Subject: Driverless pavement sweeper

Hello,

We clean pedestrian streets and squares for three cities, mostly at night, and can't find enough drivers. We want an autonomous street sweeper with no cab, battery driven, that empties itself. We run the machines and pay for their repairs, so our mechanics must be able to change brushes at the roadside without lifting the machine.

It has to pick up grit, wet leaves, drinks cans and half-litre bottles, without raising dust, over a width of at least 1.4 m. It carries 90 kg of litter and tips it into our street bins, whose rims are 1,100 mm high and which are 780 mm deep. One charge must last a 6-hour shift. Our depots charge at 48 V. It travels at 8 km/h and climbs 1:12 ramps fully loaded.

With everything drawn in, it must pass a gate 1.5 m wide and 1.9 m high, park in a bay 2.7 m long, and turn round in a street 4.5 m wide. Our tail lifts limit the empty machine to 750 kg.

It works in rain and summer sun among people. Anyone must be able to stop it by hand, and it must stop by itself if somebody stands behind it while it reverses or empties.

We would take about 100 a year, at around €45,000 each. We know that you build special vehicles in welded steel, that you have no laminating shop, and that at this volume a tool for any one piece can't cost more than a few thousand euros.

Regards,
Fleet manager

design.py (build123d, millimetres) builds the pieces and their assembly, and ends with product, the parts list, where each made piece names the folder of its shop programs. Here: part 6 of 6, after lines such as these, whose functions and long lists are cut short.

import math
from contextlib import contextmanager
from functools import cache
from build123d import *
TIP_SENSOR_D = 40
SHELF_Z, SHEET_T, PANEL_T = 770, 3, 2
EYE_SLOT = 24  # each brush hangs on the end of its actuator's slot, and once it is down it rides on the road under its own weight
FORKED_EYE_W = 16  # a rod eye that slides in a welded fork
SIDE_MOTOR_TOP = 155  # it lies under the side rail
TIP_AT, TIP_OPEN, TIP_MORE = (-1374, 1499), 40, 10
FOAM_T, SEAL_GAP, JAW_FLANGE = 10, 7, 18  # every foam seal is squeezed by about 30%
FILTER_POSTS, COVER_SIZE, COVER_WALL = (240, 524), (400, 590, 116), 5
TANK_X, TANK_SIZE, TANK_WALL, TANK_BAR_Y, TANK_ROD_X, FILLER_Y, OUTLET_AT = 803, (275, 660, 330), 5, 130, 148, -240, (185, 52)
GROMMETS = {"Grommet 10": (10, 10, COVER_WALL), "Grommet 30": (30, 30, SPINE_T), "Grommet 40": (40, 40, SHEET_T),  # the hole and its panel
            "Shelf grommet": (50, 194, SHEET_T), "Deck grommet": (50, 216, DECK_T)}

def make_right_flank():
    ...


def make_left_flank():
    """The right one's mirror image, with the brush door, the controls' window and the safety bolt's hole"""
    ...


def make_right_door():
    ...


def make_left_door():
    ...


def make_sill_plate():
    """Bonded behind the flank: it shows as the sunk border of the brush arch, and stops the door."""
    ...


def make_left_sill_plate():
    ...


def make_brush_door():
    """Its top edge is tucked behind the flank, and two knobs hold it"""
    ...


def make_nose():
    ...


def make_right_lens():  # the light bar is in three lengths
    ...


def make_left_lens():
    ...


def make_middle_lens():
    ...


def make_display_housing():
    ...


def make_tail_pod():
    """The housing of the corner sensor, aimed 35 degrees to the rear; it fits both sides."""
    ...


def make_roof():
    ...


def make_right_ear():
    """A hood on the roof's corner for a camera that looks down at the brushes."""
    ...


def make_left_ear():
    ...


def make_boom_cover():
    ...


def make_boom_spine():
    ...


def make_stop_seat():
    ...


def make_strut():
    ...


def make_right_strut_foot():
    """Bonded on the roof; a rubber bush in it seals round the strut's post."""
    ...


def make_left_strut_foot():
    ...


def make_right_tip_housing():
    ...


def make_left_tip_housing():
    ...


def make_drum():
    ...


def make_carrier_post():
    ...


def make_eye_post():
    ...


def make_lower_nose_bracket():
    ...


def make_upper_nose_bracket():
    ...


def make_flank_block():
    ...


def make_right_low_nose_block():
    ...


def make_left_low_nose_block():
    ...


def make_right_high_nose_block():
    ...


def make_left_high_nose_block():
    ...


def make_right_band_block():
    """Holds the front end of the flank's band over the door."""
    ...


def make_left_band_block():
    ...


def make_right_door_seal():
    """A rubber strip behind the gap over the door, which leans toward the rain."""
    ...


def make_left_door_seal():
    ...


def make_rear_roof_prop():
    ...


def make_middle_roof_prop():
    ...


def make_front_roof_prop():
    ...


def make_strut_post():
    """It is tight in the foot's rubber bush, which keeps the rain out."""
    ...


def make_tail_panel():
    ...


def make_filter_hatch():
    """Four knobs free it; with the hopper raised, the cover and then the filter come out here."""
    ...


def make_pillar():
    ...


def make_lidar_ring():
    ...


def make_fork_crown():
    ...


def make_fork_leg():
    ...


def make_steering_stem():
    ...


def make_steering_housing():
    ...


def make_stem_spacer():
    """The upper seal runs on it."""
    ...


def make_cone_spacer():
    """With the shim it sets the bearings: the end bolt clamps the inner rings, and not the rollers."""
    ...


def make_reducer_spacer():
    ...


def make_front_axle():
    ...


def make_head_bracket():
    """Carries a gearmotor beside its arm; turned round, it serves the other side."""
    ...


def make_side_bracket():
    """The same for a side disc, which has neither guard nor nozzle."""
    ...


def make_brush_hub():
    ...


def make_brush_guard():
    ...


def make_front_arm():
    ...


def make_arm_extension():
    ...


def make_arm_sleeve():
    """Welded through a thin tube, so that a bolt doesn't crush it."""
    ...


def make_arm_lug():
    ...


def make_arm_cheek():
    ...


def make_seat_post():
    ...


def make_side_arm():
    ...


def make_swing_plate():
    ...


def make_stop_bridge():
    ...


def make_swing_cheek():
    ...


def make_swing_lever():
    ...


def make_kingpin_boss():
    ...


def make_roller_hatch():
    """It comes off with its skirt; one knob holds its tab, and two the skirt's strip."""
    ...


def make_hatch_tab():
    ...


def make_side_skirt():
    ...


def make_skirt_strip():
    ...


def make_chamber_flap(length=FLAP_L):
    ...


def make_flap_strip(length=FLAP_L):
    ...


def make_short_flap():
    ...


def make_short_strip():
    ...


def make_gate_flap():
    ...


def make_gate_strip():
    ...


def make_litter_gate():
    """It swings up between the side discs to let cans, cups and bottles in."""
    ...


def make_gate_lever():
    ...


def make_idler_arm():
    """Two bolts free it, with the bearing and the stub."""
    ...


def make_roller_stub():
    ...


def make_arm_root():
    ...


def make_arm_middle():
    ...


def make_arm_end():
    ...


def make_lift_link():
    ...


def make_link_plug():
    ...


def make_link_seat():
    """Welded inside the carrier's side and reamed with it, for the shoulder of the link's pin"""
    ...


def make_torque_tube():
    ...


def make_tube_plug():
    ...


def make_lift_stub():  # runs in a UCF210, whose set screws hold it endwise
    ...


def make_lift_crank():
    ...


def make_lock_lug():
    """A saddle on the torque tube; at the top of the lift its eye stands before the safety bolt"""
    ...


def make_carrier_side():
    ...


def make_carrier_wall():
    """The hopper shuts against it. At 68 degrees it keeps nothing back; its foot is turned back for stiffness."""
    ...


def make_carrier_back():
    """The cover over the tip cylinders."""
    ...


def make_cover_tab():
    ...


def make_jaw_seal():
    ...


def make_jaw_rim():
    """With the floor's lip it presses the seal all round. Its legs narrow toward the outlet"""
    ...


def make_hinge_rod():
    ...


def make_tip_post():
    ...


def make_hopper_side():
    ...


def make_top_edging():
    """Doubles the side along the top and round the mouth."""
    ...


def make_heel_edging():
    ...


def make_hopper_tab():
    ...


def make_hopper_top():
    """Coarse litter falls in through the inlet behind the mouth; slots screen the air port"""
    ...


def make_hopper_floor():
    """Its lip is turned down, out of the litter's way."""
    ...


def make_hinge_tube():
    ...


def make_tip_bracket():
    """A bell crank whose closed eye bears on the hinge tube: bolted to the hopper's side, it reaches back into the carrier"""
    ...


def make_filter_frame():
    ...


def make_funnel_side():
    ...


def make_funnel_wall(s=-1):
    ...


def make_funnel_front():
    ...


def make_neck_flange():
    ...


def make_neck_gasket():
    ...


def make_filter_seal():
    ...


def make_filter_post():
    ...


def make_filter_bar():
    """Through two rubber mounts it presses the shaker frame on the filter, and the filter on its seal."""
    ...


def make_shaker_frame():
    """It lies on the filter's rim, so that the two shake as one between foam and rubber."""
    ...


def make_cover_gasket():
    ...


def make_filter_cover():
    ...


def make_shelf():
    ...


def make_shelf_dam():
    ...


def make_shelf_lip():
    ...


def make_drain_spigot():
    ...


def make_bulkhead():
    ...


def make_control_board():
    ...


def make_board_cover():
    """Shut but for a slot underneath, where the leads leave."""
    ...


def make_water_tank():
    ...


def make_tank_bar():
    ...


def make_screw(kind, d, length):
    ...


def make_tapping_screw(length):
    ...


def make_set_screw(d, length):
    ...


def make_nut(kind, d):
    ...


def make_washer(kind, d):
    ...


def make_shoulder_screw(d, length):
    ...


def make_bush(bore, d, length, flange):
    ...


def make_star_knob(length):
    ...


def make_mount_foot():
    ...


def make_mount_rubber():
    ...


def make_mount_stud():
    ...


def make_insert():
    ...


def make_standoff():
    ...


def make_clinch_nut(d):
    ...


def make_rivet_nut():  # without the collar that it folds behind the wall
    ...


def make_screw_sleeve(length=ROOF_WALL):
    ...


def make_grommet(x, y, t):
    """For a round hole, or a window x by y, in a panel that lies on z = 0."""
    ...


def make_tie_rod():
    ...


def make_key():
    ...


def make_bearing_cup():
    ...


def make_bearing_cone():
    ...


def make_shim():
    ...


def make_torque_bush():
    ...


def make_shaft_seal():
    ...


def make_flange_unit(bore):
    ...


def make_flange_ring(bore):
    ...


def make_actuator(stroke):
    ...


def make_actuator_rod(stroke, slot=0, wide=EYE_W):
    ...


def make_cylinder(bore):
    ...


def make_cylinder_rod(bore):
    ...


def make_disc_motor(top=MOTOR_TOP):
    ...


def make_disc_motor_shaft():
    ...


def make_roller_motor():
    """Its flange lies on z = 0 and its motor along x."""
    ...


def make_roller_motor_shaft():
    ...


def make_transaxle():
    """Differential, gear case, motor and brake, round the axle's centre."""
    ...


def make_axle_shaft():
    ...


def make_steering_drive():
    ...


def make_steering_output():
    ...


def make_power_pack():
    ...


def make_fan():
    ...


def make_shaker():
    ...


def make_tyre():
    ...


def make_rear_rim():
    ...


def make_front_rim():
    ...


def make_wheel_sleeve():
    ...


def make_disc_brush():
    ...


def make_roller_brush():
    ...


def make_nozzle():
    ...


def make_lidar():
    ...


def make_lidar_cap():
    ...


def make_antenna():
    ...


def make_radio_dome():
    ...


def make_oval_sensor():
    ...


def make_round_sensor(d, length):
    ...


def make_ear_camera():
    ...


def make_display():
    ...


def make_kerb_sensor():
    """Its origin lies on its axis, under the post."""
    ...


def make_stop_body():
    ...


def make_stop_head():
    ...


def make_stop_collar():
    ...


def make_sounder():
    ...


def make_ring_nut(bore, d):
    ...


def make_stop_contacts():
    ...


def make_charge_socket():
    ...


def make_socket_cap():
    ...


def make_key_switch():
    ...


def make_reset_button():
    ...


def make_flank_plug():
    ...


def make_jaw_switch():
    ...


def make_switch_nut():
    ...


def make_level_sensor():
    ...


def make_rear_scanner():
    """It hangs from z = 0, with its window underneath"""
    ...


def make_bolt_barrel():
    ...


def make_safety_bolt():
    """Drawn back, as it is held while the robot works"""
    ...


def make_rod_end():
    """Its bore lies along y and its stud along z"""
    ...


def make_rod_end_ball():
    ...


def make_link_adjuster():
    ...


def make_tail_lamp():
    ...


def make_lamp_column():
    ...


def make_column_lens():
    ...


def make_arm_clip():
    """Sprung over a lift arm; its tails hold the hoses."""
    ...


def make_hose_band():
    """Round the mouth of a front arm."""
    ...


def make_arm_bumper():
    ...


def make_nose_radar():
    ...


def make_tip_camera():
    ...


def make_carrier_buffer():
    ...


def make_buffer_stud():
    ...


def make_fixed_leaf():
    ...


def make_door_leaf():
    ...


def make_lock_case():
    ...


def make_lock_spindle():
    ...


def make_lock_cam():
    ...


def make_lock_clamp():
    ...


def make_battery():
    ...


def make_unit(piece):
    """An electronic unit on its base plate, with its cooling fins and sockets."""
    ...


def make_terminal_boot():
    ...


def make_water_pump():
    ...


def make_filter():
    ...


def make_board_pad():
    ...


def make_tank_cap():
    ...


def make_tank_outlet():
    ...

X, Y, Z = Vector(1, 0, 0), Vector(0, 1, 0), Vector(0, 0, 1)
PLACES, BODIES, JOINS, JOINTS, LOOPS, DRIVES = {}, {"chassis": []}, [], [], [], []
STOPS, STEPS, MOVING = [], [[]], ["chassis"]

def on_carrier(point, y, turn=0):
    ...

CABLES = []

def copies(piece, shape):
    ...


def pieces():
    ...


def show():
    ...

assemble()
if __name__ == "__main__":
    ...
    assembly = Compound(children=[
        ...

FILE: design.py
        *copies("Roller hatch", make_roller_hatch()),  # Roller hatch
        *copies("Hatch tab", make_hatch_tab()),  # Hatch tab
        *copies("Roller stub", make_roller_stub()),  # Roller stub
        *copies("Idler arm", make_idler_arm()),  # Idler arm
        *copies("Side skirt", make_side_skirt()),  # Side skirt
        *copies("Skirt strip", make_skirt_strip()),  # Skirt strip
        *copies("Chamber flap", make_chamber_flap()),  # Chamber flap
        *copies("Flap strip", make_flap_strip()),  # Flap strip
        *copies("Short flap", make_short_flap()),  # Short flap
        *copies("Short strip", make_short_strip()),  # Short strip
        *copies("Steering housing", make_steering_housing()),  # Steering housing
        *copies("Cone spacer", make_cone_spacer()),  # Cone spacer
        *copies("Fork crown", make_fork_crown()),  # Fork crown
        *copies("Steering stem", make_steering_stem()),  # Steering stem
        *copies("Fork leg", make_fork_leg()),  # Fork leg
        *copies("Front axle", make_front_axle()),  # Front axle
        *copies("Stem spacer", make_stem_spacer()),  # Stem spacer
        *copies("Reducer spacer", make_reducer_spacer()),  # Reducer spacer
        *copies("Swing lever", make_swing_lever()),  # Swing lever
        *copies("Kingpin boss", make_kingpin_boss()),  # Kingpin boss
        *copies("Swing plate", make_swing_plate()),  # Swing plate
        *copies("Eye post", make_eye_post()),  # Eye post
        *copies("Swing cheek", make_swing_cheek()),  # Swing cheek
        *copies("Stop bridge", make_stop_bridge()),  # Stop bridge
        *copies("Seat post", make_seat_post()),  # Seat post
        *copies("Front arm", make_front_arm()),  # Front arm
        *copies("Arm lug", make_arm_lug()),  # Arm lug
        *copies("Arm cheek", make_arm_cheek()),  # Arm cheek
        *copies("Arm extension", make_arm_extension()),  # Arm extension
        *copies("Arm sleeve", make_arm_sleeve()),  # Arm sleeve
        *copies("Head bracket", make_head_bracket()),  # Head bracket
        *copies("Brush guard", make_brush_guard()),  # Brush guard
        *copies("Brush hub", make_brush_hub()),  # Brush hub
        *copies("Side arm", make_side_arm()),  # Side arm
        *copies("Side bracket", make_side_bracket()),  # Side bracket
        *copies("Litter gate", make_litter_gate()),  # Litter gate
        *copies("Gate lever", make_gate_lever()),  # Gate lever
        *copies("Gate flap", make_gate_flap()),  # Gate flap
        *copies("Gate strip", make_gate_strip()),  # Gate strip
        *copies("Filter frame", make_filter_frame()),  # Filter frame
        *copies("Funnel side", make_funnel_side()),  # Funnel side
        *copies("Funnel wall", make_funnel_wall()),  # Funnel wall
        *copies("Funnel front", make_funnel_front()),  # Funnel front
        *copies("Neck flange", make_neck_flange()),  # Neck flange
        *copies("Filter post", make_filter_post()),  # Filter post
        *copies("Neck gasket", make_neck_gasket()),  # Neck gasket
        *copies("Filter seal", make_filter_seal()),  # Filter seal
        *copies("Shaker frame", make_shaker_frame()),  # Shaker frame
        *copies("Filter bar", make_filter_bar()),  # Filter bar
        *copies("Filter cover", make_filter_cover()),  # Filter cover
        *copies("Cover gasket", make_cover_gasket()),  # Cover gasket
        *copies("Bulkhead", make_bulkhead()),  # Bulkhead
        *copies("Control board", make_control_board()),  # Control board
        *copies("Board cover", make_board_cover()),  # Board cover
        *copies("Shelf", make_shelf()),  # Shelf
        *copies("Shelf dam", make_shelf_dam()),  # Shelf dam
        *copies("Shelf lip", make_shelf_lip()),  # Shelf lip
        *copies("Drain spigot", make_drain_spigot()),  # Drain spigot
        *copies("Water tank", make_water_tank()),  # Water tank
        *copies("Tank bar", make_tank_bar()),  # Tank bar
        *copies("Torque tube", make_torque_tube()),  # Torque tube
        *copies("Lift crank", make_lift_crank()),  # Lift crank
        *copies("Lock lug", make_lock_lug()),  # Lock lug
        *copies("Tube plug", make_tube_plug()),  # Tube plug
        *copies("Lift stub", make_lift_stub()),  # Lift stub
        *copies("Arm root", make_arm_root()),  # Arm root
        *copies("Arm middle", make_arm_middle()),  # Arm middle
        *copies("Arm end", make_arm_end()),  # Arm end
        *copies("Carrier wall", make_carrier_wall()),  # Carrier wall
        *copies("Carrier side", make_carrier_side()),  # Carrier side
        *copies("Cover tab", make_cover_tab()),  # Cover tab
        *copies("Carrier post", make_carrier_post()),  # Carrier post
        *copies("Link seat", make_link_seat()),  # Link seat
        *copies("Tip post", make_tip_post()),  # Tip post
        *copies("Jaw seal", make_jaw_seal()),  # Jaw seal
        *copies("Hinge tube", make_hinge_tube()),  # Hinge tube
        *copies("Hopper top", make_hopper_top()),  # Hopper top
        *copies("Hopper floor", make_hopper_floor()),  # Hopper floor
        *copies("Jaw rim", make_jaw_rim()),  # Jaw rim
        *copies("Tip bracket", make_tip_bracket()),  # Tip bracket
        *copies("Hopper side", make_hopper_side()),  # Hopper side
        *copies("Top edging", make_top_edging()),  # Top edging
        *copies("Heel edging", make_heel_edging()),  # Heel edging
        *copies("Hopper tab", make_hopper_tab()),  # Hopper tab
        *copies("Hinge rod", make_hinge_rod()),  # Hinge rod
        *copies("Lift link", make_lift_link()),  # Lift link
        *copies("Link plug", make_link_plug()),  # Link plug
        *copies("Carrier back", make_carrier_back()),  # Carrier back
        *copies("Sill plate", make_sill_plate()),  # Sill plate
        *copies("Left sill plate", make_left_sill_plate()),  # Left sill plate
        *copies("Brush door", make_brush_door()),  # Brush door
        *copies("Right door", make_right_door()),  # Right door
        *copies("Right flank", make_right_flank()),  # Right flank
        *copies("Flank block", make_flank_block()),  # Flank block
        *copies("Right band block", make_right_band_block()),  # Right band block
        *copies("Tail pod", make_tail_pod()),  # Tail pod
        *copies("Left door", make_left_door()),  # Left door
        *copies("Left flank", make_left_flank()),  # Left flank
        *copies("Left band block", make_left_band_block()),  # Left band block
        *copies("Nose", make_nose()),  # Nose
        *copies("Lower nose bracket", make_lower_nose_bracket()),  # Lower nose bracket
        *copies("Upper nose bracket", make_upper_nose_bracket()),  # Upper nose bracket
        *copies("Right low nose block", make_right_low_nose_block()),  # Right low nose block
        *copies("Right high nose block", make_right_high_nose_block()),  # Right high nose block
        *copies("Left low nose block", make_left_low_nose_block()),  # Left low nose block
        *copies("Left high nose block", make_left_high_nose_block()),  # Left high nose block
        *copies("Right lens", make_right_lens()),  # Right lens
        *copies("Middle lens", make_middle_lens()),  # Middle lens
        *copies("Left lens", make_left_lens()),  # Left lens
        *copies("Display housing", make_display_housing()),  # Display housing
        *copies("Roof", make_roof()),  # Roof
        *copies("Rear roof prop", make_rear_roof_prop()),  # Rear roof prop
        *copies("Middle roof prop", make_middle_roof_prop()),  # Middle roof prop
        *copies("Front roof prop", make_front_roof_prop()),  # Front roof prop
        *copies("Stop seat", make_stop_seat()),  # Stop seat
        *copies("Right ear", make_right_ear()),  # Right ear
        *copies("Left ear", make_left_ear()),  # Left ear
        *copies("Drum", make_drum()),  # Drum
        *copies("Boom spine", make_boom_spine()),  # Boom spine
        *copies("Pillar", make_pillar()),  # Pillar
        *copies("Strut", make_strut()),  # Strut
        *copies("Strut post", make_strut_post()),  # Strut post
        *copies("Right strut foot", make_right_strut_foot()),  # Right strut foot
        *copies("Left strut foot", make_left_strut_foot()),  # Left strut foot
        *copies("Lidar ring", make_lidar_ring()),  # Lidar ring
        *copies("Boom cover", make_boom_cover()),  # Boom cover
        *copies("Right tip housing", make_right_tip_housing()),  # Right tip housing
        *copies("Left tip housing", make_left_tip_housing()),  # Left tip housing
        *copies("Tail panel", make_tail_panel()),  # Tail panel
        *copies("Filter hatch", make_filter_hatch()),  # Filter hatch
        *copies("Bush 16", make_bush(16, 18, 17, 24)),  # Bush 16
        *copies("Rivet nut", make_rivet_nut()),  # Rivet nut
        *copies("Pivot screw 16x50", make_shoulder_screw(16, 50)),  # Pivot screw 16x50
        *copies("Pivot screw 16x40", make_shoulder_screw(16, 40)),  # Pivot screw 16x40
        *copies("Roller brush", make_roller_brush()),  # Roller brush
        *copies("Key", make_key()),  # Key
        *copies("Roller motor", make_roller_motor()),  # Roller motor
        *copies("Roller motor shaft", make_roller_motor_shaft()),  # Roller motor shaft
        *copies("Bearing housing 25", make_flange_unit(25)),  # Bearing housing 25
        *copies("Bearing ring 25", make_flange_ring(25)),  # Bearing ring 25
        *copies("Actuator 50", make_actuator(50)),  # Actuator 50
        *copies("Actuator 50 rod", make_actuator_rod(50, EYE_SLOT)),  # Actuator 50 rod
        *copies("Eye screw 10x20", make_shoulder_screw(10, 20)),  # Eye screw 10x20
        *copies("Transaxle", make_transaxle()),  # Transaxle
        *copies("Axle shaft", make_axle_shaft()),  # Axle shaft
        *copies("Rear rim", make_rear_rim()),  # Rear rim
        *copies("Rear tyre", make_tyre()),  # Rear tyre
        *copies("Bearing cup", make_bearing_cup()),  # Bearing cup
        *copies("Bearing cone", make_bearing_cone()),  # Bearing cone
        *copies("Shim", make_shim()),  # Shim
        *copies("Shaft seal", make_shaft_seal()),  # Shaft seal
        *copies("Front rim", make_front_rim()),  # Front rim
        *copies("Front tyre", make_tyre()),  # Front tyre
        *copies("Wheel sleeve", make_wheel_sleeve()),  # Wheel sleeve
        *copies("Large washer M10", make_washer("Large washer", 10)),  # Large washer M10
        *copies("Large washer M12", make_washer("Large washer", 12)),  # Large washer M12
        *copies("Torque bush", make_torque_bush()),  # Torque bush
        *copies("Steering drive", make_steering_drive()),  # Steering drive
        *copies("Steering output", make_steering_output()),  # Steering output
        *copies("Large washer M8", make_washer("Large washer", 8)),  # Large washer M8
        *copies("Bush 30", make_bush(30, 34, 16, 42)),  # Bush 30
        *copies("Kingpin 20x50", make_shoulder_screw(20, 50)),  # Kingpin 20x50
        *copies("Disc motor", make_disc_motor()),  # Disc motor
        *copies("Disc motor shaft", make_disc_motor_shaft()),  # Disc motor shaft
        *copies("Side motor", make_disc_motor(SIDE_MOTOR_TOP)),  # Side motor
        *copies("Side motor shaft", make_disc_motor_shaft()),  # Side motor shaft
        *copies("Spray nozzle", make_nozzle()),  # Spray nozzle
        *copies("Arm bumper", make_arm_bumper()),  # Arm bumper
        *copies("Hose band", make_hose_band()),  # Hose band
        *copies("Large washer M6", make_washer("Large washer", 6)),  # Large washer M6
        *copies("Disc brush", make_disc_brush()),  # Disc brush
        *copies("Actuator 100", make_actuator(100)),  # Actuator 100
        *copies("Actuator 100 rod", make_actuator_rod(100, EYE_SLOT, FORKED_EYE_W)),  # Actuator 100 rod
        *copies("Eye screw 10x30", make_shoulder_screw(10, 30)),  # Eye screw 10x30
        *copies("Swing actuator", make_actuator(100)),  # Swing actuator
        *copies("Swing actuator rod", make_actuator_rod(100)),  # Swing actuator rod
        *copies("Kerb sensor", make_kerb_sensor()),  # Kerb sensor
        *copies("Deck grommet", make_grommet(*GROMMETS["Deck grommet"])),  # Deck grommet
        *copies("Power pack", make_power_pack()),  # Power pack
        *copies("Battery", make_battery()),  # Battery
        *copies("Terminal boot", make_terminal_boot()),  # Terminal boot
        *copies("Filter", make_filter()),  # Filter
        *copies("Shaker", make_shaker()),  # Shaker
        *copies("Mount foot", make_mount_foot()),  # Mount foot
        *copies("Mount rubber", make_mount_rubber()),  # Mount rubber
        *copies("Mount stud", make_mount_stud()),  # Mount stud
        *copies("Star knob M6x16", make_star_knob(16)),  # Star knob M6x16
        *copies("Star knob M6x20", make_star_knob(20)),  # Star knob M6x20
        *copies("Star knob M6x25", make_star_knob(25)),  # Star knob M6x25
        *copies("Grommet 10", make_grommet(*GROMMETS["Grommet 10"])),  # Grommet 10
        *copies("Fan", make_fan()),  # Fan
        *copies("Screw sleeve", make_screw_sleeve()),  # Screw sleeve

        *copies("Cover sleeve", make_screw_sleeve(SEAL_GAP + COVER_WALL)),  # Cover sleeve
        *copies("Grommet 40", make_grommet(*GROMMETS["Grommet 40"])),  # Grommet 40
        *copies("Board pad", make_board_pad()),  # Board pad
        *copies("Motor driver", make_unit("Motor driver")),  # Motor driver
        *copies("Actuator driver", make_unit("Actuator driver")),  # Actuator driver
        *copies("Traction controller", make_unit("Traction controller")),  # Traction controller
        *copies("Converter 24 V", make_unit("Converter 24 V")),  # Converter 24 V
        *copies("Converter 12 V", make_unit("Converter 12 V")),  # Converter 12 V
        *copies("Safety relay", make_unit("Safety relay")),  # Safety relay
        *copies("Shelf grommet", make_grommet(*GROMMETS["Shelf grommet"])),  # Shelf grommet
        *copies("Computer", make_unit("Computer")),  # Computer
        *copies("Fuse box", make_unit("Fuse box")),  # Fuse box
        *copies("Contactor", make_unit("Contactor")),  # Contactor
        *copies("Water pump", make_water_pump()),  # Water pump
        *copies("Tank cap", make_tank_cap()),  # Tank cap
        *copies("Tank outlet", make_tank_outlet()),  # Tank outlet
        *copies("Arm clip", make_arm_clip()),  # Arm clip
        *copies("Bearing housing 50", make_flange_unit(50)),  # Bearing housing 50
        *copies("Bearing ring 50", make_flange_ring(50)),  # Bearing ring 50
        *copies("Lift cylinder", make_cylinder(40)),  # Lift cylinder
        *copies("Lift cylinder rod", make_cylinder_rod(40)),  # Lift cylinder rod
        *copies("Grommet 30", make_grommet(*GROMMETS["Grommet 30"])),  # Grommet 30
        *copies("Carrier buffer", make_carrier_buffer()),  # Carrier buffer
        *copies("Buffer stud", make_buffer_stud()),  # Buffer stud
        *copies("Jaw switch", make_jaw_switch()),  # Jaw switch
        *copies("Switch nut", make_switch_nut()),  # Switch nut
        *copies("Level sensor", make_level_sensor()),  # Level sensor
        *copies("Rear scanner", make_rear_scanner()),  # Rear scanner
        *copies("Bolt barrel", make_bolt_barrel()),  # Bolt barrel
        *copies("Safety bolt", make_safety_bolt()),  # Safety bolt
        *copies("Rod end", make_rod_end()),  # Rod end
        *copies("Rod end ball", make_rod_end_ball()),  # Rod end ball
        *copies("Link adjuster", make_link_adjuster()),  # Link adjuster
        *copies("Tip cylinder", make_cylinder(25)),  # Tip cylinder
        *copies("Tip cylinder rod", make_cylinder_rod(25)),  # Tip cylinder rod
        *copies("Pivot screw 16x20", make_shoulder_screw(16, 20)),  # Pivot screw 16x20
        *copies("Lamp column", make_lamp_column()),  # Lamp column
        *copies("Amber lens", make_column_lens()),  # Amber lens
        *copies("Red lens", make_column_lens()),  # Red lens
        *copies("Clear lens", make_column_lens()),  # Clear lens
        *copies("Door leaf", make_door_leaf()),  # Door leaf
        *copies("Fixed leaf", make_fixed_leaf()),  # Fixed leaf
        *copies("Lock case", make_lock_case()),  # Lock case
        *copies("Lock spindle", make_lock_spindle()),  # Lock spindle
        *copies("Lock cam", make_lock_cam()),  # Lock cam
        *copies("Lock clamp", make_lock_clamp()),  # Lock clamp
        *copies("Right door seal", make_right_door_seal()),  # Right door seal
        *copies("Flank plug", make_flank_plug()),  # Flank plug
        *copies("Oval sensor", make_oval_sensor()),  # Oval sensor
        *copies("Corner sensor", make_round_sensor(22, 15)),  # Corner sensor
        *copies("Star knob M6x55", make_star_knob(55)),  # Star knob M6x55
        *copies("Left door seal", make_left_door_seal()),  # Left door seal
        *copies("Lamp module", make_round_sensor(24, 7.8)),  # Lamp module
        *copies("Nose radar", make_nose_radar()),  # Nose radar
        *copies("Display", make_display()),  # Display
        *copies("Antenna", make_antenna()),  # Antenna
        *copies("Radio dome", make_radio_dome()),  # Radio dome
        *copies("Stop body", make_stop_body()),  # Stop body
        *copies("Stop collar", make_stop_collar()),  # Stop collar
        *copies("Stop head", make_stop_head()),  # Stop head
        *copies("Stop nut", make_ring_nut(22, 29)),  # Stop nut
        *copies("Stop contacts", make_stop_contacts()),  # Stop contacts
        *copies("Ear camera", make_ear_camera()),  # Ear camera
        *copies("Lidar", make_lidar()),  # Lidar
        *copies("Lidar cap", make_lidar_cap()),  # Lidar cap
        *copies("Sounder", make_sounder()),  # Sounder
        *copies("Tip sensor", make_round_sensor(TIP_SENSOR_D, 10)),  # Tip sensor
        *copies("Tip camera", make_tip_camera()),  # Tip camera
        *copies("Charge socket", make_charge_socket()),  # Charge socket
        *copies("Socket nut", make_ring_nut(40, 52)),  # Socket nut
        *copies("Socket cap", make_socket_cap()),  # Socket cap
        *copies("Key switch", make_key_switch()),  # Key switch
        *copies("Key switch nut", make_ring_nut(22, 29)),  # Key switch nut
        *copies("Reset button", make_reset_button()),  # Reset button
        *copies("Reset button nut", make_ring_nut(22, 29)),  # Reset button nut
        *copies("Tail lamp", make_tail_lamp()),  # Tail lamp
        *copies("Button screw M5x10", make_screw("Button screw", 5, 10)),  # Button screw M5x10
        *copies("Button screw M5x12", make_screw("Button screw", 5, 12)),  # Button screw M5x12
        *copies("Button screw M5x16", make_screw("Button screw", 5, 16)),  # Button screw M5x16
        *copies("Button screw M5x8", make_screw("Button screw", 5, 8)),  # Button screw M5x8
        *copies("Button screw M6x16", make_screw("Button screw", 6, 16)),  # Button screw M6x16
        *copies("Button screw M6x20", make_screw("Button screw", 6, 20)),  # Button screw M6x20
        *copies("Button screw M6x8", make_screw("Button screw", 6, 8)),  # Button screw M6x8
        *copies("Cap screw M3x6", make_screw("Cap screw", 3, 6)),  # Cap screw M3x6
        *copies("Cap screw M5x10", make_screw("Cap screw", 5, 10)),  # Cap screw M5x10
        *copies("Cap screw M5x12", make_screw("Cap screw", 5, 12)),  # Cap screw M5x12
        *copies("Cap screw M5x16", make_screw("Cap screw", 5, 16)),  # Cap screw M5x16
        *copies("Cap screw M5x35", make_screw("Cap screw", 5, 35)),  # Cap screw M5x35
        *copies("Cap screw M5x50", make_screw("Cap screw", 5, 50)),  # Cap screw M5x50
        *copies("Cap screw M5x60", make_screw("Cap screw", 5, 60)),  # Cap screw M5x60
        *copies("Cap screw M6x10", make_screw("Cap screw", 6, 10)),  # Cap screw M6x10
        *copies("Cap screw M6x16", make_screw("Cap screw", 6, 16)),  # Cap screw M6x16
        *copies("Cap screw M6x20", make_screw("Cap screw", 6, 20)),  # Cap screw M6x20
        *copies("Cap screw M6x25", make_screw("Cap screw", 6, 25)),  # Cap screw M6x25
        *copies("Cap screw M6x40", make_screw("Cap screw", 6, 40)),  # Cap screw M6x40
        *copies("Cap screw M6x70", make_screw("Cap screw", 6, 70)),  # Cap screw M6x70
        *copies("Cap screw M8x12", make_screw("Cap screw", 8, 12)),  # Cap screw M8x12
        *copies("Cap screw M8x20", make_screw("Cap screw", 8, 20)),  # Cap screw M8x20
        *copies("Cap screw M8x90", make_screw("Cap screw", 8, 90)),  # Cap screw M8x90
        *copies("Clinch nut M5", make_clinch_nut(5)),  # Clinch nut M5
        *copies("Clinch nut M6", make_clinch_nut(6)),  # Clinch nut M6
        *copies("Hex bolt M10x20", make_screw("Hex bolt", 10, 20)),  # Hex bolt M10x20
        *copies("Hex bolt M10x25", make_screw("Hex bolt", 10, 25)),  # Hex bolt M10x25
        *copies("Hex bolt M12x20", make_screw("Hex bolt", 12, 20)),  # Hex bolt M12x20
        *copies("Hex bolt M12x30", make_screw("Hex bolt", 12, 30)),  # Hex bolt M12x30
        *copies("Hex bolt M12x40", make_screw("Hex bolt", 12, 40)),  # Hex bolt M12x40
        *copies("Hex bolt M8x140", make_screw("Hex bolt", 8, 140)),  # Hex bolt M8x140
        *copies("Hex bolt M8x30", make_screw("Hex bolt", 8, 30)),  # Hex bolt M8x30
        *copies("Hex bolt M8x45", make_screw("Hex bolt", 8, 45)),  # Hex bolt M8x45
        *copies("Hex bolt M8x50", make_screw("Hex bolt", 8, 50)),  # Hex bolt M8x50
        *copies("Insert M6x10", make_insert()),  # Insert M6x10
        *copies("Lock nut M5", make_nut("Lock nut", 5)),  # Lock nut M5
        *copies("Lock nut M6", make_nut("Lock nut", 6)),  # Lock nut M6
        *copies("Lock nut M8", make_nut("Lock nut", 8)),  # Lock nut M8
        *copies("Nut M12", make_nut("Nut", 12)),  # Nut M12
        *copies("Nut M16", make_nut("Nut", 16)),  # Nut M16
        *copies("Set screw M6x6", make_set_screw(6, 6)),  # Set screw M6x6
        *copies("Set screw M8x6", make_set_screw(8, 6)),  # Set screw M8x6
        *copies("Standoff", make_standoff()),  # Standoff
        *copies("Tapping screw 6.3x32", make_tapping_screw(32)),  # Tapping screw 6.3x32
        *copies("Thin nut M12", make_nut("Thin nut", 12)),  # Thin nut M12
        *copies("Thin nut M20", make_nut("Thin nut", 20)),  # Thin nut M20
        *copies("Tie rod", make_tie_rod()),  # Tie rod
        *copies("Washer M12", make_washer("Washer", 12)),  # Washer M12
        *copies("Washer M16", make_washer("Washer", 16)),  # Washer M16
        *copies("Washer M8", make_washer("Washer", 8)),  # Washer M8
    ])
    product = {
        "name": "Autonomous street sweeper",
        "yearly": 100,
        "pieces": pieces(),
        "bodies": BODIES,
        "joins": JOINS,
        "joints": JOINTS,
        "stops": STOPS,
        "loops": LOOPS,
        "drives": DRIVES,
        "rolls": {"along": X, "wheels": [["right wheel", "Rear tyre-1"], ["left wheel", "Rear tyre-2"], ["front wheel", "Front tyre-1"]]},
        # The controller opens the hopper only at the top of its lift, and lowers it only while the jaw switch reads shut. It stops sweeping when the level
        # sensor sees the load at the mouth's sill (60 L, 90 kg of wet grit); the lift raises even a brim-full hopper (119 kg), but none on a slope over 5 degrees (tilt sensor), and no more than 90 kg (pressure sensor) on one over 3 degrees.
        # Sounder and lamps warn before it moves off, reverses or lifts, and anyone in the rear scanner's field stops it. Until the hopper is down, it drives at 0.1 m/s at most.
        "tools": [{"on": "Hopper floor-1", "at": on_carrier((200, -170), 0, TIP_OPEN), "payload_kg": 90}],
        # Rails. 48 V: two packs, 2 x 100 A (25 mm2, cable 11), to the fuse box (isolator, 200 A), through two contactors in series (50 mm2, cable 14) and back to its fuses:
        # traction 125 A (35 mm2, cable 12), drivers 2 and 3 50 A (2 x 10 mm2, cable 16), drivers 1 and 4 15 A and 24 V converter 20 A (2 x 2.5 mm2, cable 9).
        # Ahead of the contactors: 12 V converter 10 A (cable 8), and the charging socket, 50 A (2 x 10 mm2, cable 16), dead until the charger's pilot closes the charge relay.
        # 24 V, 30 A (2 x 4 mm2, cable 11), back to the fuse box: actuator driver 25 A (cable 9), control board 7.5 A (cable 7). 12 V, 20 A (cable 9), likewise: computer 15 A, safety relay 3 A.
        # Battery, contactor, traction and transaxle leads are single cores; every other cable holds all the cores of what it feeds.
        # Traction controller, 120 A: transaxle motor (55 A, 115 A peak, three phases of 25 mm2, cable 11); its encoder and brake (cable 6).
        # Motor drivers, 2 x 30 A: 1 and 4, the front and side disc of each side (6 A peak, cable 7); 2, steering servo with its encoder (22 A peak, 2.5 mm2, cable 12) and
        # power pack (28 A, 4 mm2, cable 14); 3, roller (30 A peak, 4 mm2, cable 14) and fan (7 A, cable 7). Hall sensors share the motors' cables.
        # Actuator driver, 8 x 5 A at 24 V: two swing, two front lift, two side lift, the roller's and the gate's actuator (3.5 A peak, cable 6 with the potentiometer).
        # Control board, a 2 A fuse and a switch for each load (1 A at most, cable 4): four valve coils, pump, shaker and sounder on the switched 24 V; its logic and
        # the front, tail, brake, reversing and two turn circuits (0.9 A together) on the 12 V converter's 24 V 2 A output, so that they stay lit after a stop.
        # Safety relay, 12 V: the four stop buttons, the rear scanner's two outputs, key switch and reset button (cable 5) and the computer's enable (cable 4). It drops both contactors, which cuts every drive,
        # actuator and valve and lets the brake close; it closes them only on reset, and only if both mirror contacts show them open (cable 5).
        # Computer, 12 V: one CAN line through every driver to the board (cable 4); lidar (cable 7); each flank's plug (cable 6); cameras, radar, ultrasonic heads, antennas,
        # display, stroke sensor, pressure sensor, level sensor and jaw switch (cable 4); the rear scanner's supply and choice of field (cable 5).
        "cables": CABLES,
        "carries": [{"on": ["Hopper floor-1"], "newtons": 900}],
        "order": STEPS[0],
        "show": show(),
        "spec": {"grams": 600000, "volts": 48, "watts": 1400, "run_hours": 6,
                 "flows": [{"of": "water", "bar": 0.04, "bore": 6, "in": (TANK_X, FILLER_Y, SHELF_Z + TANK_SIZE[2]),
                            "out": (TANK_X - TANK_SIZE[0] / 2 - 22, OUTLET_AT[0], SHELF_Z + SHEET_T + OUTLET_AT[1])}]},
    }
